**Kick-off memo: cordless pipette controller**

Laboratory staff fill and empty serological pipettes for hours a day. They need a hand-held, battery-driven pump that does it with one hand while they read the pipette's scale. We plan 20,000 a year at a middle price: cost matters, but not ahead of fine control.

**Use**
- Fits pipettes of 0.1 to 100 ml, whose mouth ends measure 4.8 to 8.0 mm.
- Draws 25 ml of water in 5 s or less.
- The finger sets the flow, from single drops to full speed. Released, it holds a full pipette without dripping.
- The user can choose fast, slow or gravity delivery.
- Finger effort to fill or empty stays under 9 N.
- Six hours of pump running on a charge, recharged overnight, with a warning at low charge. Users change the cells without tools.

**Must mate with**
- Our present 5 V charger: barrel plug 3.5 x 1.35 mm, made for two NiMH cells in series. It ends the charge itself.
- Stock 25 mm disc filters: housing 29 mm across, female luer lock on one side, male luer slip on the other.

The parking stand is a separate project and will be made to suit.

**Limits**
- At most 190 mm high, 165 mm long and 45 mm wide; 200 g with cells.
- Survives 50 N on a control and 50 N in any direction at the tip that takes the pipette.
- Used at 10 to 35 °C and wiped with 70% ethanol.
- Liquid drawn too far must not reach the pump. Whatever it wets comes off without tools and, the throw-away filter apart, bears 121 °C steam for 20 minutes.

**Maker**
A plastics moulder with a small assembly room. There is no two-shot moulding, and assembly is by hand, with no matching or tuning of single units.

# The design

**What the air has to do**

25 ml in 5 s is 5 ml/s. A full pipette holds a column of about 300 mm of water, or 30 mbar, so the pump works at some 40 to 80 mbar. I design the air path for 0.2 bar, in case someone blocks the nose with a key fully down.

A syringe drive would need no air valves, but it has to swallow 100 ml. At the 45 mm width limit, less two 2 mm walls, the bore is 41 mm and the stroke 76 mm. Piston travel and drive screw then take 152 of the 190 mm, which leaves 38 mm for motor, cells and nose. A continuous air pump has no such limit, so I take a diaphragm pump.

Its eccentric has 1.15 mm of throw, so the stroke is 2.3 mm. With a mean working radius of 6.5 mm the diaphragm sweeps 133 mm² x 2.3 mm = 0.31 ml. I count on 0.28 ml, because the soft roll gives a little. At about 1750 rpm that is 8.2 ml/s, and I estimate 6 to 6.5 ml/s after losses. A 3 V brushed motor, 24.4 mm across and 12.3 mm long, sits across the grip's foot with the pump above it.

**Drops and full speed from one pump**

Slowing the motor can't give drops: one stroke is 0.28 ml and a drop about 0.05 ml. The flow has to be throttled by a valve under the finger. Reversing the motor doesn't help either, since flap valves pump the same way whichever way the crank turns. So there are two keys with a valve each, the upper on the pump's inlet and the lower on its outlet. The valve at rest is the other's vent.

Each valve is a brass spindle in an acetal block. A fixed O-ring grips a 2.2 mm needle and shuts the pipette line. A second ring, on the spindle, stands in the open mouth of the bore at rest and lets the pump port breathe. The key travels 5.5 mm. After 1.3 mm a cam starts the motor. From 1.7 to 4.5 mm a V notch in the needle opens the line gradually, and then a narrow waist opens it wide. A V notch in the bore bleeds the pump meanwhile, so the motor never starts against a shut port.

A plain spool filling the 3.8 mm bore would be simpler, but it draws on the air in the shut line as it returns: 11.3 mm² x 1.7 mm = 19 µl. The needle moves 3.8 mm² x 1.7 mm = 6.5 µl.

The return spring, 0.55 mm wire with 8 coils, has a rate of 0.34 N/mm and is preloaded by 13.5 mm. It gives 4.6 N at rest and 6.5 N pressed. With ring friction and the switch lever the key peaks at about 7.3 N.

A three-way slide switch sets the mode. Slow puts a diode in the motor's path, which takes off 0.7 V. In gravity mode the lower key opens its valve without the motor, and air enters through the idle pump's flaps.

**A nose that catches the overfill**

The silicone holder tapers from 9.3 to 4.3 mm over 22 mm, so a 4.8 mm end seals about 20 mm in. Six ribs in its mouth steady the large pipettes. They run out about 10 mm in, and an 8.0 mm end has to be pushed that far to seal. Above it a PP float in a cage rises 1.5 mm on to a conical seat if liquid comes up. The water-repelling disc filter is the second barrier.

The filter sets the width. Its 29 mm housing leads to a 35 mm thread on the flange and a 39 mm collar on the cone, the widest point of the product. Three turns free the cone, and everything wetted comes with it.

For 50 N at the tip I shut a square post of the flange between the two shells. If the post takes the whole moment, 50 N x 64 mm = 3200 N·mm acts on a 10.8 mm square with an 8.5 mm pocket. Toward a corner, the worst direction, its section modulus is about 115 mm³, so the stress is 28 MPa, against some 40 MPa for ABS. The cone's rim also surrounds a lip of both shells with 0.2 mm to spare, which limits how far the seam can open there.

**Getting it into one hand**

I choose a pistol grip with the nose leaning 22° forward. That leaves more than 30 mm between cone and keys for the fingers. An in-line body is slimmer, but holding a pipette upright with it bends the wrist.

Two AAA cells of 1000 mAh lie in the head under a sliding cover. AA cells would run longer, but at about 27 g each instead of 13 g they bring 180 g to 208 g, over the limit.

The housing is two ABS shells with 2 mm walls, parted on the middle plane. A one-piece grip would hide the seam, but three hoses and the wiring would have to be fed in blind. With shells the assembler lays pump, valves, hoses and wires into the open left half. Ribs locate each unit, and four 2.2 mm screws close it.

**Making it**

At 20,000 a year nearly all the plastics are injection moulded, with draft and ribs of about 1.2 mm. Without two-shot moulding, the orange caps are separate pieces, and the diaphragm, valve sheet and pipette holder are silicone pressings of their own. The pump's three structural pieces are glass-filled PA6, because they must keep the beads squeezed by 20%. The spindles and the eccentric are turned brass; the contacts are stamped phosphor bronze. The cone needs an unscrewing core. Motor, switches, socket, lamp, detector, diode, resistors, hose, O-rings, cells, filter and screws are bought.

Pump, valves and control board are built as units first. The eccentric is pushed up to a 0.5 mm shim, so nobody tunes it. Switches, units, flange, bridge contact and hoses go into the left shell, and the right shell closes it. Then come the base cap with its socket, the key caps, the nose, the cells, the cover and last the mode cap.

**Against the brief**

- Pipette ends of 4.8 to 8.0 mm: met by the taper; grip on wet glass to be tested.
- 25 ml in 5 s: about 4 s estimated; to be tested.
- Drops, and no dripping when released: to be tested.
- Fast, slow and gravity: the switch has a position for each; starting under load in slow, and draining through the idle flaps, are to be tested.
- Effort under 9 N: 7.3 N worked out; to be confirmed on samples.
- Six hours' running: 1000 mAh at an estimated 122 mA is 8.2 h; to be tested.
- Overnight charge: about 0.2 A through the board's charging resistor, so 6 to 7 h with losses; to be tested.
- Warning at low charge: without one the pump would simply fade in mid-work. A detector on the board lights a red lamp behind the cover's small hole once the two cells fall below 2.2 V, or 1.1 V each. The lamp takes 1.8 V, and the 0.4 V left drives at most 0.4 V / 330 Ω = 1.2 mA through its resistor. How well that shows in a bright room, and how long the cells still run, are to be tested.
- Cells without tools: met, though the mode cap must come off first and can be mislaid.
- Charger plug and filter: met. The bought socket is made for 3.5 x 1.35 mm plugs; the filter's 29 mm housing has 30.2 mm of room, and each of its luers has its counterpart.
- Size: met, at 170 x 147 x 39 mm against 190 x 165 x 45 mm. Mass: met, at 180 g against 200 g.
- 50 N on a key: the stem stops on 18.7 mm² of the valve block, 2.7 MPa; the ribs behind the block are to be tested, and so are the mode cap and its switch at 50 N.
- 50 N at the tip: not shown. The 28 MPa in the post leaves out the notch at its sharp-cornered foot, and 40 / 28 allows a peak of only 1.4 times. The foot needs a radius, with room for it in the shells, and the peak stress must be worked out before release; the shells' grip on the post is to be tested.
- 10 to 35 °C: to be tested.
- Ethanol: ABS may craze round the screws; to be tested.
- Overfill: two barriers; to be tested. The wetted pieces come off by hand: met. They are PP and silicone; their fits after repeated steam cycles are to be tested.
- Moulding and hand assembly: met, but for one laser weld, on the valve block's lid. That weld must go out to a shop with the laser, which closes the block over its two fixed O-rings; this adds to the price.
- Middle price: not costed.

I accept one weak spot: standing on its base alone, the controller tips at 2 to 3°, so it relies on the stand.

The 6.5 µl that moves on release stays open, because it is 6.5% of a 0.1 ml pipette. The needle must get thinner or its shut travel shorter, and the buyer has yet to say what error is allowed at 0.1 ml.

One more I don't accept, and here the design misses a need: full cells can overheat and vent if a plain 5 V adapter is left plugged in, because the board doesn't end the charge. Before release the board must cut the charge itself. Still to be worked out are the cell temperature, voltage or time at which it cuts, where a sensor would touch the cells, and how our own charger can still end its charge through it. The model doesn't have this cut-off, nor the charging resistor and the diode for slow, which also go on the board.

design.py (build123d, millimetres) builds the pieces and their assembly, and ends with product, the parts list, where each made piece names the folder of its shop programs. Its other words: bodies: what moves as one, the first standing still; joins: how the copies of a body hold; joints: a tree, each at 0 in the pose drawn; after: joints that move first; holds_by: the pair that keeps a setting, or hand, or load; flexible: thin and springy; stops: copies that meet at the end of a range; loops: pins that close a linkage; followers: pushed along until they touch; springs: their two ends; cables: drawn only; order: each copy with the way it comes from, and how far; show: about six seconds of the product at work; stands: false if it is held, hung or bolted down; comes_out: pulls right out; along: threaded on before the wire is fixed; tube: a soft hose that may be pinched shut; bends: pressed aside as the other moves; limbs: a latch, tab or flap that bends as part of its piece; yearly: how many are made in a year; spec: the ratings, loads, sizes and flows of such a product. Part 1 of 2:

FILE: design.py
"""Cordless pipette controller: a diaphragm pump and two button valves in a pistol grip."""
import math
from functools import cache

from build123d import *


# Housing. Rows: x, z of one outline, x, z of the other, half width.
WALL, STEP_OUT, STEP_IN, RIB, DRAFT, PLAY = 2, 2.2, 3.7, 1.2, 0.75, 0.1  # STEP: depths of the walls that go under cap and cover
GRIP = [(-21.8, -1, 19.5, -1, 17.5), (-22.7, 24, 24, 24, 18.5), (-23, 48, 26, 48, 19), (-20.5, 74, 25, 73, 17.5), (-17.5, 98, 22.5, 92, 16),
        (-18.5, 117, 22, 106, 15.5), (-25, 136, 18, 121, 13.5)]
HEAD = [(38, 94.5, 40, 126.5, 13.5), (21, 102.5, 25, 135, 16.5), (4, 111, 10.5, 143, 18), (-12.5, 120, -4, 151, 18), (-27, 130, -18, 158.5, 16.5),
        (-39.5, 140.5, -31.5, 165, 13.5), (-50.5, 146.5, -44, 168.5, 11.5), (-58, 149.5, -58, 169.5, 10.5), (-61.5, 150, -69, 167.5, 10), (-63.5, 149.7, -79, 163.5, 10)]
FULL, EGG, THROAT_R, REAR_R = 2.2, 0.1, 7, 4  # fullness of the sections; the head is narrower on top
SEAM = [(-2.5, 154), (14, 121), (32, 97)]  # edge of the battery cover: a line, then an arc
ARROWS, ARROW_R, ARROW_DEEP = [(-7.5, 108, 90), (-8, 87, -90)], 3.8, 0.4
LIP_DEPTH, LIP_H = 1.05, 0.9  # along the seam
SCREWS = [(-62, 162, 3.3, 7), (-33, 154, 1.8, 10.3), (17, 68, 1.8, 10.3), (-13.5, 66, 1.8, 10.3)]  # x, z, seat of the head, depth of the pilot
PILOT, CLEAR, BOSS_R, WELL_R = 1.7, 2.4, 2.4, 2.4  # for 2.2 mm thread-forming screws
CAP_H, CAP_R = 23.5, 2
SPIGOT_Z = 14.5
HOOK_X, HOOK_Y, HOOK_W, HOOK_T, HOOK_BARB, LEDGE = -5, 12, 6, 2, 0.9, 1.5
HOOK_TOP = SPIGOT_Z + LEDGE + 0.2
SOCKET_X, SOCKET_WELL = -2, 2

# Axes that lean: the nose, the buttons, the cells and cover, the rear face.
NOSE_LEAN, BUTTON_LEAN, BAY_LEAN, REAR_LEAN = 22, 15, 27, 4
NOSE = Pos(-77, 0, 150.3) * Rot(0, NOSE_LEAN, 0)
VALVE = Pos(-28.5, 0, 112.5) * Rot(0, 90 + BUTTON_LEAN, 0)
BAY = Pos(19.5, 0, 118.5) * Rot(0, BAY_LEAN, 0)
REAR = Pos(35, 0, 116) * Rot(0, 90 + REAR_LEAN, 0)
PUMP = Pos(-1, 0, 33)

# Nose, along its axis from the top of the collar.
COLLAR_R, COLLAR_H, CONE_L, CONE_R, TIP_R = 19.5, 12.5, 61, 12.7, 10.5
THREAD_D, THREAD_PITCH, THREAD_L = 35, 2, 7
HOOP_R, HOOP_H = 18.55, 1  # the cone's rim hoops a lip of both shells
FOOT_Z, FOOT_L, FOOT_HALF, FOOT_R, DISC_RIM, DISC_TOP = 3, 24, 10, 1.5, 2.5, 4.5  # where the neck spreads into its disc
RECESS_R, RECESS_RIM, RECESS_TOP, FLOOR_Z, POST, ELBOW_Z = 17.6, 1.2, 2.3, 5, 10.8, 10
FILTER_Z, FILTER_R, FILTER_H, HUB_R = -10, 14.5, 4, 3.25  # 25 mm disc filter
HUB_L, LUG_D, LUG_W, LUG_T = 7.5, 7.78, 3, 1.1  # its female luer lock, ISO 80369-7
LUER_TIP, LUER_MOUTH, LUER_TAPER, LUER_L, LUER_IN = 4, 4.29, 0.06, 8, 6  # ISO 80369-7 luer slip; the soft holder presses both tapers home with about 20 N
HOLDER_Z, HOLDER_TOP, CHAMBER_Z, CHAMBER_R = -59, -14, -30, 4.5
MOUTH_D, THROAT_D, GRIP_L = 9.3, 4.3, 22  # nose for serological pipettes
THIN_D, GUIDE_D, GUIDE_TAPER, GUIDE_W, GUIDES = 3, 7.8, 0.07, 1.5, 6  # the taper runs on for the thinnest pipettes; flatter ribs in its mouth steady the large ones
SEAT_Z, CAGE_TOP, CAGE_R, FLOAT_Z, FLOAT_R, FLOAT_H, FLOAT_LIFT = -22.5, -18.5, 4, -29, 2.9, 6.5, 1.5

# Buttons and valves, along their axes from the back of the cap.
PITCH, STAGGER, TRAVEL = 21, 3.5, 5.5
STATIONS = [(0, 0), (PITCH, STAGGER)]
KEY_H, KEY_W, KEY_T, KEY_DISH, STEM_R = 17.5, 15, 4.6, 24, 5.4
STEM_END, STEM_BORE_R, RING, STEM_L, WEB_Z, EAR_Z, EAR_Y = -2.5, 3.8, 0.13, 19, 6, 17, 7
CAM_Z, CAM_L, CAM_RISE = 21.9, 2.6, 2.6  # starts the pump after 1.3; the lever, free at 7.8, switches at 6.4 and ends at 6
STEM_KEY = 1.5  # keeps the oval cap upright
FACE_Z, BACK_Z, BOX_Z, BARREL_R, STOP_R, LID_T = STEM_L + TRAVEL, 45.5, 41.5, 4.2, 4.6, 1.5
BORE_R, ROOM_R, PORT_Z, CHANNEL, LINE_X, PORT_TURNS = 1.9, 2.7, FACE_Z + 7.6, 2.4, -7.8, (25, 0)
SPINDLE_R, SPINDLE_Z, SPINDLE_END, WAIST_R, WAIST_L, LAND = 1.75, 10, FACE_Z + 11.5, 0.65, 0.9, 0.6  # the waist thickens toward its root
VENT_RING, LINE_RING, GROOVE_R, NEEDLE_R, GROOVE_W = FACE_Z + 0.3, FACE_Z + 10, 1.05, 1.1, 1.3  # O-rings 2 x 1, greased: one on the spindle, squeezed 15%, one fixed round its needle, 20%
WAIST_END, NOTCH_END, RAMP_L, NEEDLE_CONE = FACE_Z + 4.8, FACE_Z + 8.6, 1.3, 0.8  # the needle's V notch opens from 0 to 0.1 mm2 between 1.7 and 4.5 of travel, then its waist
BLEED_Z, BLEED_END, BLEED_DEEP = FACE_Z + 0.6, FACE_Z + 5.6, 0.37  # a V notch in the bore bleeds the pump to 40 to 80 mbar, and shuts as the needle opens
SPRING_D, SPRING_WIRE, SPRING_COILS, SPRING_FREE = 7.2, 0.55, 8, 32
BARB_L, BARB_R, CREST_R, AIR_R, HOSE_R, HOSE_BORE_R = 6, 1.5, 1.62, 0.6, 2, 1.25  # for hose 2.5 x 4, bent to R10 at the least
SWITCH_X, SWITCH_Y, SWITCH_Z, SWITCH_T, SWITCH_HOLES = 11.4, -8.3, 28.9, 5.8, 6.5
LEVER_AT, LEVER_LIFT = (-5.4, 5.3, 2.9), 12.5

# Pump, from where the diaphragm's axis crosses the motor's
THROW, EYE_R, JOURNAL_R, ECCENTRIC_L, SHAFT_R, ECCENTRIC_BORE_R = 1.15, 3.05, 2.95, 6.5, 1, 1.01  # greased eye; 0.28 ml a turn, 25 ml in about 4 s
ECCENTRIC_GAP, SET_SCREW_Z, SET_SCREW_L = 0.5, 4.5, 3  # the eccentric slips on up to a shim on the motor plate, and an M2 set screw holds it
MOTOR_X, MOTOR_R, MOTOR_L, MOTOR_SCREWS, PLATE_T = 4.5, 12.2, 12.3, 17, 2
SQUARE, BOLTS, DECK_Z, DIAPHRAGM_Z = 22, 17, 13, 16
DIAPHRAGM_R, HOLE_R, BEAD_W, BEAD_H, BEAD_SEAT, ROLL_R, SKIN = 9.6, 3.5, 1.1, 1.5, 1.2, 1.6, 0.5  # beads squeezed 20%
CYLINDER_R, DISC_R, DISC_T, CHAMBER_DEEP, CHAMBER_H, PORT_HEAD_H, PORT_X, PORT_R = 8.3, 4.7, 1.6, 3.2, 5.1, 2.2, 4, 1.1
SHEET_L, SHEET_W, SHEET_T, SHEET_BEAD, FLAP_W, FLAP_L, FLAP_GAP = 17, 11, 1, 0.25, 3.2, 5, 0.7
FLAPS = [(PORT_X, SHEET_T - SKIN), (-PORT_X, 0)]  # the inlet flap lies on the port head, the outlet flap on the chamber plate
DECK_PIN, HEAD_PIN, PIN_R, PIN_H = (5.8, 9.4), (2, 5.7), 0.7, 1  # plate, valve sheet and port head fit one way round only
DECK_TOP = DIAPHRAGM_Z + BEAD_SEAT
SHEET_Z, PORT_HEAD_Z = DECK_TOP + CHAMBER_H - SHEET_T, DECK_TOP + CHAMBER_H

# Battery bay, along the cells from their rear ends
CELL_L, CELL_Y, BAY_FLOOR, BAY_FRONT, TAIL_TOP, TAIL_BOTTOM, TAIL_END = 44.3, 5.4, -5.35, -50.8, 3.5, -8, -4.2  # AAA cells
STRIP, BEND_R = 0.3, 0.6
BRIDGE_W, BRIDGE_TOP, BRIDGE_BACK, BRIDGE_WEB, LEAF_W, LEAF_L, LEAF_LEAN, LEAF_FREE = 15.8, 12, 12, 0.4, 5, 12, 21, 7  # the leaves stand 7 degrees further out when free: 1.7 N
HEEL_L, HEEL_LEAN = 5.3, 60  # each leaf turns back at the cell's axis, and its heel meets the wall before it yields
KEEP_X, KEEP_Y, KEEP_Z, KEEP_FRONT = -10, 7.5, 5.15, 6.6  # ribs over the cells: the cover's, and the shells' that they are tilted under
TAG_W, TAG_LEG, TAG_LEAN, TAIL_W, TAIL_L, BAY_REAR = 4, 3.5, 20, 1, 6.2, 1.6  # a V, whose nose reaches a recessed minus pole
LATCH_X, LATCH_TIP, LATCH_Z, LATCH_W, LATCH_T, CATCH, CATCH_ANGLE, THUMB_X = -31, -43, 15.6, 6, 1.3, 0.9, 50, -24.5
RIDGE_X, LEDGE_X, LEDGE_Z, RAIL_X, RAIL_Y = LATCH_TIP + 2.7, -24, 12.8, 10, 7.2  # ledges beside the latch and rails under the shells' tails keep the barb up

# The field that is sunk in the cover for its label.
LABEL_X, LABEL_L, LABEL_W, LABEL_R, LABEL_DEEP = -5.5, 21, 24, 2, 0.25

# Rear face, downward from its middle.
LAMP_X, LAMP_R, LAMP_SINK_R, MODE_X, MODE_STEP = -4, 1.5, 2.5, 5.3, 2
KNOB_W, KNOB_H, KNOB_T = 14, 8, 3.3
BOARD_T, BOARD_Z = 1.2, -8
TAB_Y, TAB_X0, TAB_X1, GROOVE_Y = 12.1, 0.5, 4.5, 10.6  # the board's ears, and the mouth of their blind grooves
BOARD_HALF = [(5.5, -11), (9.3, -7), (10.3, -TAB_X1), (TAB_Y, -TAB_X1), (TAB_Y, -TAB_X0), (10.3, -TAB_X0), (10.1, 2.6), (6.9, 2.6), (6.9, 8)]  # ears for the shells, notches for the cover's ribs
BOARD = REAR * Pos(0, 0, BOARD_Z) * Rot(0, 0, 90)
LOW = (Align.CENTER, Align.CENTER, Align.MIN)


def turned(*points):
    """A round body about z from (radius, height) points; a third number rounds that corner."""
    with BuildPart() as part:
        with BuildSketch(Plane.XZ) as profile:
            Polygon(*[p[:2] for p in points], align=None)
            for r, z, radius in (p for p in points if len(p) > 2):
                fillet(profile.vertices().sort_by_distance((r, z, 0))[0], radius)
        revolve(axis=Axis.Z)
    return part.part


def drafted(sketch, height, plane=Plane.XY, angle=DRAFT):
    """A sketch extruded from a plane, narrowing by the angle of draft."""
    with BuildPart() as part:
        with BuildSketch(plane):
            add(sketch)
        extrude(amount=height)
        sides = [f for f in part.faces() if abs(f.normal_at().dot(plane.z_dir)) < 0.5]
        draft(sides, plane, math.copysign(1, height) * angle)
    return part.part


def rib(at, x0, x1, z0, z1, start=0.0, end=20, angle=-DRAFT):
    """A rib of the near shell, from start below the seam out to the wall."""
    with BuildSketch() as outline:
        with Locations(((x0 + x1) / 2, (z0 + z1) / 2)):
            Rectangle(abs(x1 - x0), abs(z1 - z0))
    return at * drafted(outline.sketch, end - start, Plane.XZ.offset(start), angle)


def pocket(at, x0, x1, z0, z1, depth):
    """A recess in the near shell, open toward the seam."""
    return rib(at, x0, x1, z0, z1, depth, -1, -DRAFT)


def peg(at, radius, start, end, angle=-DRAFT):
    """A round boss or hole across the near shell."""
    with BuildSketch() as outline:
        Circle(radius)
    return at * drafted(outline.sketch, end - start, Plane.XZ.offset(start), angle)


def barb():
    """Hose barb: its tip enters the hose's bore, its crest is 1.3 times as wide."""
    return turned((0, -1), (BARB_R, -1), (BARB_R, 4.2), (CREST_R, 4.6), (HOSE_BORE_R - 0.05, BARB_L), (0, BARB_L))


def air_way(depth):
    """The drafted bore of a barb, down to this depth under its root."""
    return turned((0, -depth), (AIR_R, -depth), (AIR_R + 0.1, BARB_L), (0, BARB_L))


# Housing
def oval(a, b, half, egg):
    """The section of the housing between two points of its outline."""
    points = []
    for k in range(12):
        c, s = math.cos(k * math.pi / 6), math.sin(k * math.pi / 6)
        r = (abs(c) ** FULL + abs(s) ** FULL) ** (-1 / FULL)
        points.append((a + b) / 2 + (b - a) / 2 * r * s + Vector(0, half * r * c * (1 - egg * r * s), 0))
    return Wire([Edge.make_spline(points, periodic=True, parameters=list(range(13)))])


def lofted(rows, depth, egg=0.0):
    """A smooth body through the rows, lying depth under the skin."""
    lines = [[Vector(row[i], 0, row[i + 1]) for row in rows] for i in (0, 2)]
    for line, side in zip(lines, (-1, 1)):
        steps = [(b - a).normalized() for a, b in zip(line, line[1:])]
        normals = [(a + b).cross(Vector(0, side, 0)).normalized() for a, b in zip(steps[:1] + steps, steps + steps[-1:])]
        line[:] = [p + inward * depth for p, inward in zip(line, normals)]
    return Solid.make_loft([oval(a, b, row[4] - depth, egg) for a, b, row in zip(*lines, rows)])


@cache
def grip(depth):
    return lofted(GRIP, depth)


@cache
def head(depth):
    back, front = ((NOSE * Pos(side * FOOT_L / 2, 0, FOOT_Z)).position for side in (1, -1))
    return lofted(HEAD + [(back.X, back.Z, front.X, front.Z, FOOT_HALF)], depth, EGG)


@cache
def rounded_head(depth):
    with BuildPart() as part:
        add(head(depth))
        split(bisect_by=Plane(REAR).offset(-depth), keep=Keep.BOTTOM)
        fillet(part.faces().filter_by(Plane(REAR)).edges(), REAR_R - depth)
    return part.part


@cache
def housing(depth):
    """Head and grip, blended at the throat."""
    with BuildPart() as part:
        add(rounded_head(depth))
        add(grip(depth))
        fillet(part.edges(Select.NEW), THROAT_R + depth)
    return part.part


def across(outline):
    """An outline drawn right across the housing, with draft both ways from the seam."""
    with BuildPart() as part:
        add(drafted(outline, 30, Plane.XZ, -DRAFT))
        mirror(about=Plane.XZ)
    return part.part


@cache
def behind_seam():
    """All that lies on the cover's side of its edge."""
    with BuildSketch() as outline:
        with BuildLine():
            edge = Line(*SEAM[:2])
            TangentArc(*SEAM[1:], tangent=edge % 1)
            Polyline(SEAM[2], (50, SEAM[2][1]), (50, SEAM[0][1]), SEAM[0])
        make_face()
    return across(outline.sketch)


def tail_zone():
    """Where the shells step in and run on under the cover: its sides, and the ledges under its front."""
    with BuildPart() as part:
        with Locations(BAY * Pos(0, 0, TAIL_BOTTOM)):
            Box(60, 50, TAIL_TOP - TAIL_BOTTOM, align=LOW)
        with Locations(BAY * Pos(LEDGE_X, 0, LEDGE_Z)):
            Box(15, 50, 8, align=(Align.MAX, Align.CENTER, Align.MIN))
        add(Pos(-2.3, 0, -1) * behind_seam(), mode=Mode.INTERSECT)
    return part.part


def below(z):
    with BuildSketch() as outline:
        Polygon((-40, -15), (40, -15), (40, z), (-40, z), align=None)
    return across(outline.sketch)


def inner_ribs():
    """Walls and ribs that both shells have"""
    ribs = [rib(BAY, BAY_FRONT - RIB, BAY_REAR + RIB, BAY_FLOOR - RIB, BAY_FLOOR, -1),  # floor of the bay
            rib(BAY, BAY_FRONT - RIB, BAY_FRONT, BAY_FLOOR - 0.5, 20, -1),  # its front wall
            rib(BAY, BAY_REAR, BAY_REAR + 1.4, BAY_FLOOR - 0.5, TAIL_TOP - 0.4, -1),  # its rear wall
            rib(BAY, BAY_FRONT - 0.5, BAY_FRONT + 3.4, BRIDGE_TOP + PLAY, BRIDGE_TOP + PLAY + RIB, -1),  # roof and ledge, each with a lip, and stop for the bridge
            rib(BAY, BAY_FRONT + 2.7, BAY_FRONT + 3.7, BRIDGE_TOP - 1.3, BRIDGE_TOP + 0.7, -1),
            rib(BAY, BAY_FRONT - 0.5, BAY_FRONT + 1.7, BRIDGE_TOP - BRIDGE_BACK - 2.1, BRIDGE_TOP - BRIDGE_BACK - 1.1, -1),
            rib(BAY, BAY_FRONT + 1.2, BAY_FRONT + 2.2, BRIDGE_TOP - BRIDGE_BACK - 1.7, BRIDGE_TOP - BRIDGE_BACK + 0.3, -1),
            rib(BAY, BAY_FRONT - 0.5, BAY_FRONT + 3, BRIDGE_TOP - 1.6, BRIDGE_TOP + 0.5, BRIDGE_W / 2 + PLAY),
            rib(BAY, RIDGE_X - 0.1, RIDGE_X + 1.6, LATCH_Z + PLAY, 20, -1),  # ridge for the cover's latch
            rib(REAR, TAB_X0 - 1.2, TAB_X1 + 1.2, BOARD_Z - RIB, BOARD_Z + BOARD_T + RIB, GROOVE_Y),  # round the board's ear
            rib(VALVE, -5, PITCH + 3, BOX_Z - RIB - 0.15, BOX_Z - 0.15, 1.3),  # cradle of the valve block
            rib(PUMP, -SQUARE, SQUARE / 2 + 2, DECK_TOP + 1, DECK_TOP + 1.2 + RIB, SQUARE / 2 - 3),  # cradle of the pump
            rib(PUMP, -SQUARE, MOTOR_X - 1, -9.2, -9.2 + RIB, -1),  # keeps the charging leads off the crank
            rib(Pos(HOOK_X, 0, SPIGOT_Z), -HOOK_W, HOOK_W, -1, LEDGE, HOOK_Y + PLAY)]  # ledge for the base cap's hook
    ribs += [rib(BAY, x, x + RIB, BAY_FLOOR - 0.5, 2, 2 * CELL_Y) for x in (-36, -6)]  # beside the cells
    ribs += [rib(BAY, 0.7 - CELL_L, 0.7 + RIB - CELL_L, KEEP_FRONT, 20, 3.5)]  # over their front ends
    ribs += [rib(PUMP, x, x + RIB, -6, 9, 8) for x in (MOTOR_X + 2, MOTOR_X + 7)]  # round the motor
    for x, z in STATIONS:
        ribs += [rib(VALVE, x - 1.3, x - 0.2, z + 10, z + FACE_Z, STEM_R + 0.3),  # keeps the stem from turning
                 rib(VALVE, x - 0.8, x + 4, z + 10, z + EAR_Z + 0.5, STEM_R + 0.3),  # stops its ear
                 rib(VALVE, x - 0.6, x + 0.6, BACK_Z + LID_T + PLAY, 65, -1)]  # backs the lid
    return ribs


def seats():
    """What the parts take out of those ribs"""
    cuts = [pocket(BAY, BAY_FRONT - 2, -33, -7.2, -2.1, HOSE_R + 0.3),
            pocket(PUMP, -SQUARE / 2, SQUARE / 2, DECK_Z, PORT_HEAD_Z, SQUARE / 2),
            PUMP * Solid.make_cylinder(MOTOR_R, MOTOR_L, Plane.YZ.offset(MOTOR_X))]
    return cuts + [VALVE * Solid.make_cylinder(BARREL_R + 0.05, 5, Plane((x, 0, BOX_Z - 3))) for x, z in STATIONS]


def openings():
    """Holes for the buttons and the flange, half in each shell."""
    holes = [VALVE * Solid.make_cylinder(STEM_R + 0.15, STEM_L + 3, Plane((x, 0, z))) for x, z in STATIONS]
    return holes + [pocket(NOSE, -POST / 2 - 0.05, POST / 2 + 0.05, 0, FLOOR_Z + 0.5, POST / 2 + PLAY)]


def seam_band(outer, inner, height):
    """A band along the seam between two depths, for the lip and its rebate."""
    with BuildPart() as part:
        extrude(section(housing(outer), Plane.XZ) - section(housing(inner), Plane.XZ), height, (0, 1, 0))
        add([below(CAP_H + WALL + 2 - inner + outer), Pos(inner - outer - 4, 0, -1) * behind_seam(),
             rib(NOSE, -FOOT_L, FOOT_L / 2 + 8 + outer - inner, -2, FLOOR_Z + 5 + outer - inner, -2)], mode=Mode.SUBTRACT)
    return part.part


def shell(bosses, holes, lip=()):
    """The near shell with these bosses and holes."""
    with BuildPart() as room:
        add(housing(WALL))
        add([tail_zone(), below(CAP_H + WALL)], mode=Mode.SUBTRACT)
        add([head(STEP_IN), grip(STEP_IN)])
        add(rib(NOSE, -FOOT_L, FOOT_L / 2 + 1, -2, FLOOR_Z - PLAY, -1), mode=Mode.SUBTRACT)
        add(inner_ribs() + bosses, mode=Mode.SUBTRACT)
    with BuildPart() as tail:
        add(head(STEP_OUT))
        add(tail_zone(), mode=Mode.INTERSECT)
        split(bisect_by=Plane(REAR).offset(TAIL_END), keep=Keep.BOTTOM)
    with BuildPart() as part:
        add(housing(0))
        add(NOSE * turned((0, RECESS_TOP), (RECESS_R, RECESS_RIM), (RECESS_R, PLAY - HOOP_H), (HOOP_R - 0.2, PLAY - HOOP_H), (HOOP_R - 0.2, 0), (COLLAR_R - 0.2, 0.08),
                          (COLLAR_R - 0.3, DISC_RIM, 1.3), (0, DISC_TOP)))
        fillet(part.edges(Select.NEW), FOOT_R)
        add([behind_seam(), below(CAP_H)], mode=Mode.SUBTRACT)
        add([tail.part, grip(STEP_OUT) & below(CAP_H + 1)])
        add([room.part, below(SPIGOT_Z)], mode=Mode.SUBTRACT)
        split(bisect_by=Plane.XZ)
        if lip:
            add(lip)
        add(openings() + seats(), mode=Mode.SUBTRACT)
        for x, z in STATIONS:
            add(pocket(VALVE, x - 0.15, x + STEM_R + 0.2, z + EAR_Z, z + STEM_L + 1, EAR_Y + 0.2), mode=Mode.SUBTRACT)
        add(pocket(REAR, TAB_X0 - PLAY, TAB_X1 + PLAY, BOARD_Z - PLAY, BOARD_Z + BOARD_T + PLAY, TAB_Y + PLAY), mode=Mode.SUBTRACT)
        for x0, x1 in ((LATCH_TIP - 0.3, RIDGE_X), (RIDGE_X + 1.5, LEDGE_X + 1)):  # the latch's track, before and behind its ridge
            add(pocket(BAY, x0, x1, LEDGE_Z - 1, LATCH_Z + CATCH + 0.25, LATCH_W / 2 + 0.2), mode=Mode.SUBTRACT)
        with BuildPart(mode=Mode.SUBTRACT):  # fill and empty arrows, outlined by a groove
            with BuildSketch(Plane.XZ):
                for x, z, turn in ARROWS:
                    with Locations((x, z)):
                        RegularPolygon(ARROW_R, 3, rotation=turn)
                        RegularPolygon(ARROW_R - 1, 3, rotation=turn, mode=Mode.SUBTRACT)
            extrude(amount=20)
            add(grip(ARROW_DEEP), mode=Mode.SUBTRACT)
        add(holes, mode=Mode.SUBTRACT)
    return part.part


def switch_pins(end):
    return [VALVE * Pos(x + SWITCH_X, 0, z + SWITCH_Z + end * SWITCH_HOLES / 2) for x, z in STATIONS]


def make_left_shell():
    screws, pins = [Pos(x, 0, z) for x, z, *_ in SCREWS], switch_pins(-1) + switch_pins(1)
    bosses = [peg(at, BOSS_R, -1, 20) for at in screws] + [peg(at, 1.6, -SWITCH_Y, 20) for at in pins] + [peg(at, 0.95, 10, 3.3, 0.01) for at in pins]
    holes = [peg(Pos(x, 0, z), PILOT / 2 + 0.07, -1, deep, 0.55) for x, z, _, deep in SCREWS] + [peg(at, 1.8, -1, 0.9, DRAFT) for at in screws]
    return shell(bosses, holes, seam_band(LIP_DEPTH, WALL - 0.05, LIP_H))


def make_right_shell():  # drawn on the near side and mirrored
    screws = [Pos(x, 0, z) for x, z, *_ in SCREWS]
    bosses = [peg(at, WELL_R + 1.2, -1, 20) for at in screws] + [peg(at, 1.3, -1, 20) for at in switch_pins(-1)]
    bosses.append(rib(BAY, -0.6, BAY_REAR + 0.5, -RIB / 2, RIB / 2, CELL_Y + TAG_W / 2 + 0.4))  # only a plus pole reaches past it to the contact
    holes = [peg(Pos(x, 0, z), WELL_R, seat, 20) for x, z, seat, _ in SCREWS] + [Pos(0, -LIP_H - PLAY, 0) * seam_band(LIP_DEPTH - PLAY, WALL + 0.15, 2)]
    with BuildPart() as part:
        add(shell(bosses, holes))
        add([peg(at, 1.25, SWITCH_Y + SWITCH_T + PLAY, 0.5) for at in switch_pins(-1)])  # posts that keep the microswitches on their pins
        add([peg(at, 1.75, 0.5, -0.7, DRAFT) for at in screws])  # spigots that line the shells up
        add([peg(at, CLEAR / 2 - 0.05, -1, 4) for at in screws], mode=Mode.SUBTRACT)
        mirror(about=Plane.XZ, mode=Mode.REPLACE)
    return part.part


def hook_windows():
    with BuildSketch() as outline:
        Rectangle(HOOK_W + 0.1, 2)
    return [Pos(HOOK_X, side * (HOOK_Y + 0.8), 0) * drafted(outline.sketch, HOOK_TOP) for side in (-1, 1)]


def make_base_cap():
    with BuildPart() as part:
        add(grip(0) & below(CAP_H))
        split(bisect_by=Plane.XY)
        fillet(part.faces().sort_by(Axis.Z)[0].edges(), CAP_R)
        add(grip(WALL).split(Plane.XY.offset(WALL)), mode=Mode.SUBTRACT)
        with Locations((SOCKET_X, 0, 0)):  # well for the charging socket
            add(turned((0, 1), (8.7, 1), (8, SOCKET_WELL + WALL), (0, SOCKET_WELL + WALL)))
            add(turned((0, 0), (6.7, 0), (6.3, SOCKET_WELL), (0, SOCKET_WELL)), mode=Mode.SUBTRACT)
        with BuildSketch(Pos(SOCKET_X, 0, 0)):
            Circle(4.1)
            Rectangle(9, 7.5, mode=Mode.INTERSECT)
        extrude(amount=5, mode=Mode.SUBTRACT)
        with BuildPart() as hooks:  # snap hooks; the windows under them let the pump breathe
            with BuildSketch(Plane.YZ.offset(HOOK_X)):
                Polygon((HOOK_Y - HOOK_T - 0.2, 1), (HOOK_Y + HOOK_BARB, 1), (HOOK_Y + HOOK_BARB, HOOK_TOP + 0.5), (HOOK_Y - 0.3, HOOK_TOP + 2.5),
                        (HOOK_Y - HOOK_T + 0.3, HOOK_TOP + 2.5), align=None)
            extrude(amount=HOOK_W / 2, both=True)
            draft(hooks.faces().filter_by(Axis.X), Plane.XY, DRAFT)
            mirror(about=Plane.XZ)
        add(hook_windows(), mode=Mode.SUBTRACT)
    return part.part


def cover_holes():
    """Countersunk lamp hole and lever slot, along the way that the cover slides."""
    lamp, mode = ((BAY.inverse() * REAR * Pos(x, 0, z)).position for x, z in ((LAMP_X, 0), (MODE_X, -1)))
    with BuildPart() as part:
        with BuildSketch(Plane(lamp, (0, 1, 0), (1, 0, 0))):
            Circle(LAMP_R)
        with BuildSketch(Plane(mode, (0, 1, 0), (1, 0, 0))):
            RectangleRounded(2 * MODE_STEP + 4.6, 4.4, 0.5)
        extrude(amount=4, both=True)
        add(BAY.inverse() * REAR * Pos(LAMP_X, 0, 0) * turned((0, -1.2), (LAMP_SINK_R - 1.2, -1.2), (LAMP_SINK_R + 0.5, 0.5), (0, 0.5)))
    return part.part


def make_battery_cover():
    crest = LATCH_Z + CATCH
    with BuildPart() as part:
        add(BAY.inverse() * (housing(0) & Pos(PLAY, 0, 0) * behind_seam()))
        add(BAY.inverse() * rounded_head(WALL), mode=Mode.SUBTRACT)
        with BuildPart() as latch:  # on a pad that runs back to the rear wall
            with BuildSketch(Plane.XZ):
                Polygon((15, LATCH_Z - LATCH_T - 0.5), (15, crest + 0.8), (LATCH_X, crest + 0.05), (LATCH_X, LATCH_Z), (RIDGE_X, LATCH_Z), (RIDGE_X - CATCH / math.tan(math.radians(CATCH_ANGLE)), crest),
                        (LATCH_TIP + 1.3, crest), (LATCH_TIP, LATCH_Z - 0.2), (LATCH_TIP, LATCH_Z - LATCH_T + 0.1), align=None)
            extrude(amount=LATCH_W / 2, both=True)
            draft(latch.faces().filter_by(Axis.Y), Plane.YZ.offset(THUMB_X), -DRAFT)
            add(BAY.inverse() * rounded_head(0.5), mode=Mode.INTERSECT)
        with BuildPart() as keepers:  # two ribs keep the cells down
            with BuildSketch(mode=Mode.PRIVATE) as keeper:
                with Locations((KEEP_Y, KEEP_Z)):
                    Rectangle(1, 12, align=Align.MIN)
            add(drafted(keeper.sketch, 25, Plane.YZ.offset(KEEP_X), -0.55))
            chamfer(keepers.edges().sort_by_distance((KEEP_X, KEEP_Y + 0.5, KEEP_Z))[0], 1.5)
            add(BAY.inverse() * rounded_head(0.5), mode=Mode.INTERSECT)
            mirror(about=Plane.XZ)
        with BuildPart():  # two rails run under the shells' tails
            with BuildSketch(mode=Mode.PRIVATE) as rail:
                with Locations((RAIL_Y, TAIL_BOTTOM - PLAY)):
                    Rectangle(6, RIB, align=(Align.MIN, Align.MAX))
            add(drafted(rail.sketch, 10, Plane.YZ.offset(RAIL_X), -0.55))
            add(BAY.inverse() * rounded_head(0.5), mode=Mode.INTERSECT)
            mirror(about=Plane.XZ)
        with BuildPart(mode=Mode.SUBTRACT):  # the label's field
            with BuildSketch(Plane((LABEL_X, 0, 9))):
                RectangleRounded(LABEL_L, LABEL_W, LABEL_R)
            extrude(amount=12)
            add(BAY.inverse() * head(LABEL_DEEP), mode=Mode.SUBTRACT)
        with BuildPart():  # thumb ribs and the arrow behind them
            with BuildSketch(Plane.XY.offset(LATCH_Z)):
                with Locations((THUMB_X, 0)):
                    with GridLocations(1.8, 0, 3, 1):
                        SlotOverall(10, 0.9, rotation=90)
                with Locations((THUMB_X + 4.8, 0)):
                    RegularPolygon(3, 3)
            extrude(amount=4)
            add(BAY.inverse() * head(-0.3), mode=Mode.INTERSECT)
        add(cover_holes(), mode=Mode.SUBTRACT)
        with Locations(BAY.inverse() * REAR * Pos(MODE_X - KNOB_H / 2 - 1.4, 0, 0)):  # a tick for each mode
            with GridLocations(0, MODE_STEP, 1, 3):
                Box(1.6, 0.6, 0.4, mode=Mode.SUBTRACT)
    return part.part


def make_mode_cap():
    with BuildPart() as part:
        with BuildSketch(mode=Mode.PRIVATE) as face:
            RectangleRounded(KNOB_W, KNOB_H, 1.5)
        add(drafted(face.sketch, KNOB_T, angle=2))
        fillet(part.faces().sort_by(Axis.Z)[-1].edges(), 0.7)
        with Locations((0, -KNOB_H / 2, 0)):  # a thumbnail lifts it off here before the cover is opened
            Box(7, 3, 2.4, mode=Mode.SUBTRACT)
        Box(4.1, 3.5, 3.4)  # socket for the switch lever
        with BuildSketch():  # two crush ribs grip the lever
            Rectangle(2.2, 1.6)
            with GridLocations(2.4, 0, 2, 1):
                Circle(0.3, mode=Mode.SUBTRACT)
        extrude(amount=1.75, both=True, mode=Mode.SUBTRACT)
    return part.part


# Nose
ELBOW = Pos(0, 0, ELBOW_Z) * Rot(0, 90, 0) * Pos(0, 0, 4)


def make_nose_flange():
    skirt, tip, pocket_r = THREAD_D / 2, FILTER_Z + FILTER_H + HUB_L - LUER_IN, LUG_D / 2 + 0.4
    with BuildPart() as part:
        add(turned((0, -1.6), (FILTER_R + 0.6, -1.7), (FILTER_R + 0.8, -THREAD_L), (skirt - 0.6, -THREAD_L), (skirt, 0.6 - THREAD_L),
                   (skirt, RECESS_RIM - 0.05), (2.6, RECESS_TOP - 0.22), (2.4, ELBOW_Z + 2.2, 2), (0, ELBOW_Z + 2.2)))
        with BuildSketch(mode=Mode.PRIVATE) as post:  # post and collar that the shells close on
            Polygon((POST / 2, 1), (POST / 2, FLOOR_Z + 0.3), (-POST / 2, FLOOR_Z + 0.3), (-POST / 2, 1), align=None)
        with BuildSketch(mode=Mode.PRIVATE) as collar:
            half = [(POST / 2 + 1.6, FLOOR_Z), (POST / 2 + 1.6, FLOOR_Z + 1), (POST / 2 - 0.6, FLOOR_Z + 2.4)]
            Polygon(*half, *[(-x, z) for x, z in half[::-1]], align=None)
        add([Rot(0, 0, turn) * drafted(side.sketch, wide, Plane.XZ) for turn in (0, 180) for side, wide in ((post, POST / 2), (collar, POST / 2 - 1.2))])
        add(turned((0, -2), (pocket_r, -2), (pocket_r - 0.1, tip + LUER_L, 0.8), (0, tip + LUER_L)), mode=Mode.SUBTRACT)  # room for the hub and its lugs
        add(Pos(0, 0, tip) * luer_cone())
        with Locations(ELBOW):
            add(barb())
            add(turned((0, -4), (HOSE_R, -4), (HOSE_R, -0.2), (0, -0.2)))
            add(air_way(4), mode=Mode.SUBTRACT)
        add(turned((0, tip), (1, tip), (0.85, ELBOW_Z + 0.8), (0, ELBOW_Z + 0.8)), mode=Mode.SUBTRACT)
    return part.part


def luer_cone():
    """A male luer, tip down."""
    return turned((0, 0), (LUER_TIP / 2, 0), ((LUER_TIP + LUER_TAPER * LUER_L) / 2, LUER_L), (0, LUER_L))


def cone_bore(z):
    """Radius inside the cone's barrel."""
    return TIP_R - WALL + (CONE_R - TIP_R) * (z - HOLDER_Z) / (HOLDER_TOP - HOLDER_Z)


def make_nose_cone():
    bore, floor = THREAD_D / 2, WALL - COLLAR_H
    return turned((COLLAR_R, 0), (COLLAR_R - 0.3, -COLLAR_H + 0.5, 2.5), (CONE_R + 0.1, -COLLAR_H, 2), (TIP_R - 0.1, -CONE_L, 2), (6.5, -CONE_L), (6.6, HOLDER_Z),
                  (cone_bore(HOLDER_Z), HOLDER_Z), (cone_bore(floor), floor, 2.5), (bore - 0.2, floor + 0.3, 1), (bore, -THREAD_L - 1), (bore, -HOOP_H), (HOOP_R, -HOOP_H), (HOOP_R + 0.05, 0))


def make_pipette_holder():
    waist, thin, end = HOLDER_Z + GRIP_L, HOLDER_Z + GRIP_L * (MOUTH_D - THIN_D) / (MOUTH_D - THROAT_D), 0.1 - CONE_L
    with BuildPart() as part:
        with BuildSketch(Plane.XZ):  # guide ribs, which run out in the taper ahead of the seal
            Polygon((MOUTH_D / 2 + 0.5, end), (MOUTH_D / 2 + 0.5, waist), ((GUIDE_D - GUIDE_TAPER * GRIP_L) / 2, waist), (GUIDE_D / 2, HOLDER_Z), align=None)
        ribs = extrude(amount=GUIDE_W / 2, both=True, mode=Mode.PRIVATE)
        with PolarLocations(0, GUIDES):
            add(ribs)
        add(turned((MOUTH_D / 2, HOLDER_Z), (MOUTH_D / 2 + 0.3, end), (6.45, end), (6.55, HOLDER_Z), (cone_bore(HOLDER_Z) + 0.2, HOLDER_Z, 0.5), (cone_bore(waist) + 0.2, waist),
                   (8, waist + 3), (7.6, HOLDER_TOP), (CHAMBER_R, HOLDER_TOP), (CHAMBER_R, CHAMBER_Z), (THIN_D / 2, CHAMBER_Z), (THIN_D / 2, thin)))
    return part.part


def make_check_seat():  # female luer above, the float's seat below
    top = FILTER_Z - LUER_L + LUER_IN
    return turned((LUER_MOUTH / 2, top), (7, top), (7, HOLDER_TOP), (CHAMBER_R + 0.55, HOLDER_TOP), (CHAMBER_R + 0.5, CAGE_TOP), (CAGE_R + 0.04, CAGE_TOP), (CAGE_R + 0.04, SEAT_Z + 1),
                  (CAGE_R - 0.3, SEAT_Z), (2.7, SEAT_Z), (1.2, SEAT_Z + 1.5), (1.2, top - LUER_L), ((LUER_MOUTH - LUER_TAPER * LUER_L) / 2, top - LUER_L))


def make_check_cage():  # its floor stops a thin pipette short of the float, and its rim bears on the seat
    return turned((0.9, CHAMBER_Z), (CHAMBER_R + 0.3, CHAMBER_Z, 0.6), (CHAMBER_R + 0.5, CAGE_TOP), (CAGE_R, CAGE_TOP), (CAGE_R, SEAT_Z + 1), (CAGE_R - 0.15, FLOAT_Z), (1, FLOAT_Z))


def make_float():  # a thimble on four fins, between which the air passes
    shoulder = FLOAT_H - FLOAT_R + 1.2
    with BuildPart() as part:
        add(turned((FLOAT_R - 0.9, 1.2), (FLOAT_R, 1.2), (FLOAT_R - 0.1, shoulder + 0.1), (0.9, FLOAT_H + 0.3), (0, FLOAT_H + 0.3), (0, FLOAT_H - 1), (0.8, FLOAT_H - 1), (FLOAT_R - 1, shoulder - 0.3)))
        with BuildSketch(mode=Mode.PRIVATE) as fin:
            Rectangle(1.5, 1)
        with PolarLocations(FLOAT_R, 4):
            add(drafted(fin.sketch, shoulder - 0.5))
    return part.part


def make_filter():
    top = FILTER_Z + FILTER_H
    with BuildPart() as part:
        with BuildSketch(Plane.XY.offset(top + HUB_L)):  # lugs
            Circle(LUG_D / 2)
            Rectangle(LUG_D, LUG_W, mode=Mode.INTERSECT)
        extrude(amount=-LUG_T)
        add(turned((0, FILTER_Z), (FILTER_R, FILTER_Z, 0.8), (FILTER_R, top, 0.8), (HUB_R, top), (HUB_R, top + HUB_L), (0, top + HUB_L)))
        add(Pos(0, 0, FILTER_Z - LUER_L) * luer_cone())
        add(turned((0, FILTER_Z - LUER_L), (1, FILTER_Z - LUER_L), (1, top), ((LUER_MOUTH - LUER_TAPER * HUB_L) / 2, top), (LUER_MOUTH / 2, top + HUB_L), (0, top + HUB_L)), mode=Mode.SUBTRACT)
    return part.part


# Buttons and valves
def make_button_cap():
    with BuildPart() as part:
        for z, less in ((0, 0), (-7, 0.15)):
            with BuildSketch(Plane.XY.offset(z)):
                Ellipse(KEY_H / 2 - less, KEY_W / 2 - less)
        loft()
        with Locations((0, 0, -KEY_T - KEY_DISH)):  # dished for the finger
            Cylinder(KEY_DISH, KEY_H, rotation=(90, 0, 0), mode=Mode.SUBTRACT)
        fillet([e for e in part.edges() if e.bounding_box().size.Y > 1], 0.6)
        add(turned((0, STEM_END), (STEM_R - 0.1, STEM_END), (STEM_R - 0.05, 0), (0, 0)), mode=Mode.SUBTRACT)
        add(turned((2.4, STEM_END), (STEM_BORE_R + 0.048, STEM_END), (STEM_BORE_R + 0.048, 0), (STEM_BORE_R + RING, 0.3), (STEM_BORE_R + RING, 0.7),
                   (STEM_BORE_R - 0.3, 2), (2.5, 2)))  # spigot with a ring that clicks into the stem
        with Locations((STEM_R - 0.8, 0, STEM_END)):
            Box(2, STEM_KEY, STEM_KEY, align=LOW)
    return part.part


def make_button_stem():
    with BuildPart() as part:
        add(turned((STEM_BORE_R, STEM_END), (STEM_R - 0.2, STEM_END), (STEM_R, EAR_Z), (STEM_R, STEM_L), (STEM_BORE_R + 0.1, STEM_L), (STEM_BORE_R - 0.05, WEB_Z), (2.85, WEB_Z), (2.75, SPINDLE_Z + 6),
                   (SPINDLE_R - 0.03, SPINDLE_Z + 6), (SPINDLE_R - 0.03, SPINDLE_Z), (0, SPINDLE_Z), (0, SPINDLE_Z - 1.2), (1.6, SPINDLE_Z - 1.2), (1.7, WEB_Z - 1.5), (STEM_BORE_R - 0.05, WEB_Z - 1.5),
                   (STEM_BORE_R, 1.3), (STEM_BORE_R + RING, 0.9), (STEM_BORE_R + RING, 0.3), (STEM_BORE_R, -0.1)))
        with Locations((STEM_R - 0.8, 0, STEM_END)):
            Box(2, STEM_KEY + PLAY, STEM_KEY + PLAY, align=LOW, mode=Mode.SUBTRACT)
        with BuildSketch(Plane.XY.offset(EAR_Z)):  # ears that stop behind the wall
            Rectangle(STEM_R, 2 * EAR_Y, align=(Align.MIN, Align.CENTER))
            Circle(STEM_R - 0.5, mode=Mode.SUBTRACT)
        extrude(amount=STEM_L - EAR_Z)
        with BuildSketch(Plane.XZ.offset(STOP_R + 0.3)):  # cam for the microswitch
            Polygon((0, STEM_L - 1), (STEM_R, STEM_L - 1), (STEM_R, CAM_Z), (STEM_R - CAM_RISE, CAM_Z + CAM_L), (1.6, CAM_Z + CAM_L), (0, STEM_L), align=None)
        extrude(amount=EAR_Y - STOP_R - 0.3)
    return part.part


def notch(radius, z, depth, end):
    """A V notch of 90 degrees in a round face, so deep at z (negative: toward the axis), which runs out at end."""
    with BuildPart() as part:
        with BuildSketch(Plane.XY.offset(z)):
            with Locations((0, radius + depth - math.copysign(0.5, depth))):
                RegularPolygon(0.5, 4)
        extrude(amount=1.1 * (end - z), dir=(0, -depth, end - z))
    return part.part


def spindle_outline():
    """(radius, z) from the pressed end to the tip: the vent ring's groove, the waist, the needle."""
    a, b = VENT_RING - GROOVE_W / 2, VENT_RING + GROOVE_W / 2
    return [(SPINDLE_R - 0.2, SPINDLE_Z), (SPINDLE_R, SPINDLE_Z + 0.4), (SPINDLE_R, a), (GROOVE_R, a), (GROOVE_R, b), (SPINDLE_R, b), (SPINDLE_R, b + LAND), (NEEDLE_R, b + LAND),
            (WAIST_R, WAIST_END - WAIST_L), (WAIST_R, WAIST_END), (NEEDLE_R, WAIST_END + RAMP_L), (NEEDLE_R, SPINDLE_END - NEEDLE_CONE), (WAIST_R, SPINDLE_END)]


def make_spindle():  # knurled where it sits in the stem
    with BuildPart() as part:
        add(turned((0, SPINDLE_Z), *spindle_outline(), (0, SPINDLE_END)))
        add(notch(NEEDLE_R, WAIST_END, WAIST_R + 0.02 - NEEDLE_R, NOTCH_END), mode=Mode.SUBTRACT)
    return part.part


def make_spring():
    inner = SPRING_D / 2 - SPRING_WIRE
    return turned((inner, 0), (SPRING_D / 2, 0), (SPRING_D / 2, FACE_Z - WEB_Z), (inner, FACE_Z - WEB_Z))


PORTS = [Pos(x, 0, z + PORT_Z) * Rot(0, 0, turn) * Rot(0, 90, 0) * Pos(0, 0, BARREL_R + 0.3) for (x, z), turn in zip(STATIONS, PORT_TURNS)]
LINE_PORT = Pos(LINE_X, 0, BOX_Z) * Rot(180, 0, 0)


def block_back(barrel, width):
    """Both barrels and the channel that joins them to the pipette line."""
    with BuildSketch() as outline:
        with Locations(((LINE_X + PITCH) / 2, 0)):
            SlotCenterToCenter(PITCH - LINE_X, width)
        with Locations(*[(x, 0) for x, z in STATIONS]):
            Circle(barrel)
    return outline.sketch


def valve_bore(z):
    """Vent mouth with a lead-in of 17 degrees, sealing bore with its bleed, web, gland of the line ring, and rear room."""
    f, a, b = FACE_Z + z, LINE_RING + z - GROOVE_W / 2, LINE_RING + z + GROOVE_W / 2
    with BuildPart() as part:
        add(turned((0, f), (ROOM_R - 0.2, f), (BORE_R, f + 2), (BORE_R, a - 1), (NEEDLE_R + 0.25, a - 1), (NEEDLE_R + 0.25, a), (BORE_R, a), (BORE_R, b - 0.3), (BORE_R + 0.2, b),
                   (ROOM_R - 0.1, b), (ROOM_R, BACK_Z), (0, BACK_Z)))
        add(notch(BORE_R, BLEED_Z + z, BLEED_DEEP, BLEED_END + z))
    return part.part


def make_valve_block():
    with BuildPart() as part:
        add(drafted(block_back(BARREL_R, CHANNEL + 3), BOX_Z - BACK_Z, Plane.XY.offset(BACK_Z)))
        for x, z in STATIONS:
            with Locations((x, 0, 0)):
                f = FACE_Z + z  # a flange here stops the stem
                add(turned((0, f), (STOP_R, f), (STOP_R, f + 1.5), (BARREL_R - 0.2, f + 2.5), (BARREL_R - 0.06, BOX_Z), (0, BOX_Z)))
        with Locations(*PORTS, LINE_PORT):
            add(barb())
        with Locations(PORTS[1], LINE_PORT):
            add(air_way(BARREL_R), mode=Mode.SUBTRACT)
        with Locations(PORTS[0] * Pos(0, 0, BARB_L)):  # the slanted barb leads its hose past the lower valve, and is drilled
            Hole(AIR_R + 0.05, BARB_L + BARREL_R - 1)
        add([Pos(x, 0, 0) * valve_bore(z) for x, z in STATIONS], mode=Mode.SUBTRACT)
        with BuildSketch(Plane.XY.offset(BACK_Z)):
            add(block_back(1, CHANNEL))
        extrude(amount=BOX_Z + 1.4 - BACK_Z, mode=Mode.SUBTRACT)
    return part.part


def make_valve_lid():  # the laser welds through it to the black block
    with BuildPart() as part:
        with BuildSketch():
            add(block_back(BARREL_R, CHANNEL + 3))
        extrude(amount=LID_T)
        for x, z in STATIONS:  # two prongs locate the lid and keep each line ring in its gland; the air passes between them
            with BuildSketch(mode=Mode.PRIVATE) as prongs:
                Circle(ROOM_R - 0.15)
                Rectangle(2 * ROOM_R, CHANNEL + 0.1, mode=Mode.SUBTRACT)
            add([drafted(prong, LINE_RING + z + GROOVE_W / 2 + 0.05 - BACK_Z, Plane((x, 0, 0)), 0.55) for prong in prongs.faces()])
    return part.part


# Pump
def pump_plate(z, height):
    with BuildSketch() as outline:
        RectangleRounded(SQUARE, SQUARE, 2.5)
    return drafted(outline.sketch, height, Plane.XY.offset(z), 0.6)


def diaphragm_seat():
    return turned((0, DECK_Z - 1.5), (CYLINDER_R - 0.1, DECK_Z - 1.5), (CYLINDER_R, DIAPHRAGM_Z), (DIAPHRAGM_R + 0.35, DIAPHRAGM_Z), (DIAPHRAGM_R + 0.35, DECK_TOP), (0, DECK_TOP))


def make_pump_frame():
    with BuildPart() as part:
        with BuildSketch(Plane.YZ.offset(MOTOR_X)):  # motor plate
            Polygon((-10.7, -5), (10.7, -5), (10.9, DECK_Z), (-10.9, DECK_Z), align=None)
            Circle(3.05, mode=Mode.SUBTRACT)
            with GridLocations(MOTOR_SCREWS, 0, 2, 1):
                Circle(1.1, mode=Mode.SUBTRACT)
        extrude(amount=-PLATE_T)
        draft(part.faces().sort_by(Axis.X)[0], Plane.XY, -0.6)
        add(pump_plate(DECK_TOP, DECK_Z - DECK_TOP))
        with Locations((0, 0, DECK_Z - 2)):
            with GridLocations(BOLTS, BOLTS, 2, 2):
                Cylinder(BOSS_R - 0.1, 2, align=LOW)
        add(diaphragm_seat(), mode=Mode.SUBTRACT)
        with Locations((0, 0, DECK_TOP)):
            with GridLocations(BOLTS, BOLTS, 2, 2):
                Hole(PILOT / 2, DECK_TOP - DECK_Z + 2)
        with Locations((*DECK_PIN, DECK_TOP)):
            Cylinder(PIN_R, PIN_H, align=LOW)
    return part.part


def make_eccentric():
    with BuildPart() as part:
        Cylinder(JOURNAL_R, ECCENTRIC_L, align=LOW)
        chamfer(part.faces().sort_by(Axis.Z)[0].edges(), 0.2)
        with Locations((THROW, 0, ECCENTRIC_L)):
            Hole(ECCENTRIC_BORE_R)
        with BuildSketch(Plane((-JOURNAL_R, 0, SET_SCREW_Z), z_dir=(1, 0, 0))):  # M2
            Circle(1)
        extrude(amount=JOURNAL_R + THROW - 0.2, mode=Mode.SUBTRACT)
    return part.part


def make_rod():
    with BuildPart() as part:
        with BuildSketch(Plane.YZ):
            Circle(EYE_R + 1.65)
            Rectangle(3.6, DIAPHRAGM_Z - 6, align=(Align.CENTER, Align.MIN))
            Circle(EYE_R, mode=Mode.SUBTRACT)
        extrude(amount=1.4, both=True)
        add(turned((0, DIAPHRAGM_Z - 8), (1.4, DIAPHRAGM_Z - 8), (2, DIAPHRAGM_Z - 7), (2, DIAPHRAGM_Z - 2), (DISC_R, DIAPHRAGM_Z - 1.2), (DISC_R, DIAPHRAGM_Z, 0.2),
                   (HOLE_R - 0.2, DIAPHRAGM_Z), (HOLE_R - 0.25, DECK_TOP), (0, DECK_TOP)))  # the clamp plate seats on the spigot
        with Locations((0, 0, DECK_TOP)):
            Hole(0.8, 7.2)
    return part.part


def make_diaphragm():
    mid, top = (DISC_R + CYLINDER_R) / 2, SKIN / 2
    with BuildPart() as part:
        with BuildSketch(Plane.XZ):  # a thin roll of 40 Shore A between two beads: 0.35 N a mm
            with Locations((mid, -top)):
                Circle(ROLL_R)
                Rectangle(2 * mid, ROLL_R, align=(Align.CENTER, Align.MIN), mode=Mode.SUBTRACT)
                Rectangle(DIAPHRAGM_R - HOLE_R - BEAD_W, SKIN, align=(Align.CENTER, Align.MIN))
            with Locations((mid, top)):
                SlotCenterToCenter(2 * SKIN, 2 * (ROLL_R - SKIN), rotation=90, mode=Mode.SUBTRACT)
            with Locations((HOLE_R, 0), (DIAPHRAGM_R - BEAD_W, 0)):
                Rectangle(BEAD_W, BEAD_H, align=(Align.MIN, Align.CENTER))
        revolve(axis=Axis.Z)
    return part.part


def make_clamp_plate():
    return turned((1.1, 0), (DISC_R, 0, 0.2), (DISC_R, DISC_T), (2, DISC_T), (1.1, DISC_T - 0.9))

def flap_room(x, more=0.0):
    """The opening that a flap swings into, or an outline so much outside it."""
    with BuildSketch() as outline:
        with Locations((x, 0)):
            RectangleRounded(FLAP_W + 2 * (FLAP_GAP + more), FLAP_L + FLAP_GAP + 2 * more, 1 + more)
    return outline.sketch


def make_chamber_plate():
    with BuildPart() as part:
        add(pump_plate(0, CHAMBER_H))
        add(turned((0, 0), (CYLINDER_R, 0), (CYLINDER_R - 1.3, CHAMBER_DEEP), (0, CHAMBER_DEEP)), mode=Mode.SUBTRACT)
        with BuildSketch(Plane.XY.offset(CHAMBER_H)):
            RectangleRounded(SHEET_L + 0.4, SHEET_W + 0.4, 3.2)
        extrude(amount=-SHEET_T, mode=Mode.SUBTRACT)
        with BuildSketch(Plane.XY.offset(2.5)):  # inlet window and outlet hole
            add(flap_room(PORT_X))
            with Locations((-PORT_X, 0)):
                Circle(PORT_R)
        extrude(amount=CHAMBER_H, mode=Mode.SUBTRACT)
        with Locations((*HEAD_PIN, CHAMBER_H - SHEET_T)):
            Cylinder(PIN_R, SHEET_T + PIN_H, align=LOW)
        with Locations(DECK_PIN):
            Cylinder(PIN_R + PLAY, PIN_H + 0.2, align=LOW, mode=Mode.SUBTRACT)
        with GridLocations(BOLTS, BOLTS, 2, 2):
            Hole(CLEAR / 2)
    return part.part


def make_valve_sheet():
    with BuildPart() as part:
        with BuildSketch():
            RectangleRounded(SHEET_L, SHEET_W, 3)
            add([flap_room(x) for x in (-PORT_X, PORT_X)], mode=Mode.SUBTRACT)
            with Locations(HEAD_PIN):
                Circle(PIN_R + 0.3, mode=Mode.SUBTRACT)
        extrude(amount=SHEET_T)
        for x, z in FLAPS:
            with BuildSketch(Plane((x, -FLAP_GAP - 0.15, z))):
                RectangleRounded(FLAP_W, FLAP_L + 1, 0.6)
            extrude(amount=SKIN)
            with BuildSketch(Plane.XY.offset(SHEET_T)):  # sealing bead round the flap
                add(flap_room(x, 1.2))
                add(flap_room(x, 0.4), mode=Mode.SUBTRACT)
            extrude(amount=SHEET_BEAD)
    return part.part


def make_port_head():
    with BuildPart() as part:
        add(pump_plate(0, PORT_HEAD_H))
        with Locations((-PORT_X, 0, PORT_HEAD_H), (PORT_X, 0, PORT_HEAD_H)):
            add(barb())
            add(air_way(PORT_HEAD_H), mode=Mode.SUBTRACT)
        with BuildSketch():
            add(flap_room(-PORT_X))
            with Locations((PORT_X, 0)):  # a wide seat, so that the idle pump lets a pipette drain
                Circle(PORT_R)
        extrude(amount=0.9, mode=Mode.SUBTRACT)
        with Locations(HEAD_PIN):
            Cylinder(PIN_R + PLAY, PIN_H + 0.2, align=LOW, mode=Mode.SUBTRACT)
        with GridLocations(BOLTS, BOLTS, 2, 2):
            Hole(CLEAR / 2)
    return part.part


# Electrics
def strip(start, heading, runs, width):
    """Bent contact strip: runs are (straight length, bend that follows, clockwise), along its inner face."""
    with BuildPart() as part:
        at = Pos(start) * Rot(0, 0, heading)
        with BuildSketch(Plane.XZ):
            for length, angle in runs:
                with Locations(at):
                    Rectangle(length, STRIP, align=Align.MIN)
                at *= Pos(length, -BEND_R)
                if angle:
                    with BuildLine():
                        arcs = [CenterArc(at.position, r, at.orientation.Z + 90, -angle) for r in (BEND_R, BEND_R + STRIP)]
                        for end in (0, 1):
                            Line(arcs[0] @ end, arcs[1] @ end)
                    make_face()
                at *= Rot(0, 0, -angle) * Pos(0, BEND_R)
        extrude(amount=width / 2, both=True)
    return part.part


def make_bridge_contact():
    top = BRIDGE_TOP - STRIP - BEND_R
    with BuildPart() as part:
        add(strip((STRIP, top - BRIDGE_BACK), 90, [(BRIDGE_BACK, 90), (BRIDGE_WEB, 90 - LEAF_LEAN), (LEAF_L, LEAF_LEAN + HEEL_LEAN), (HEEL_L, 0)], BRIDGE_W))
        with Locations((2 * STRIP, 0, top - 0.7)):  # parts it into two leaves
            Box(LEAF_L, BRIDGE_W - 2 * LEAF_W, LEAF_L + HEEL_L, align=(Align.MIN, Align.CENTER, Align.MAX), mode=Mode.SUBTRACT)
    return part.part


TAG_NOSE = Pos(STRIP + BEND_R, 0, 0)  # the middle of its bend
TAG_FOOT = (TAG_NOSE * Rot(0, -TAG_LEAN, 0) * Pos(-BEND_R, 0, -TAG_LEG)).position
TAG_TOP = (TAG_NOSE * Rot(0, TAG_LEAN, 0) * Pos(0, 0, TAG_LEG)).position
TAIL_BEND = 90 - TAG_LEAN + REAR_LEAN - BAY_LEAN
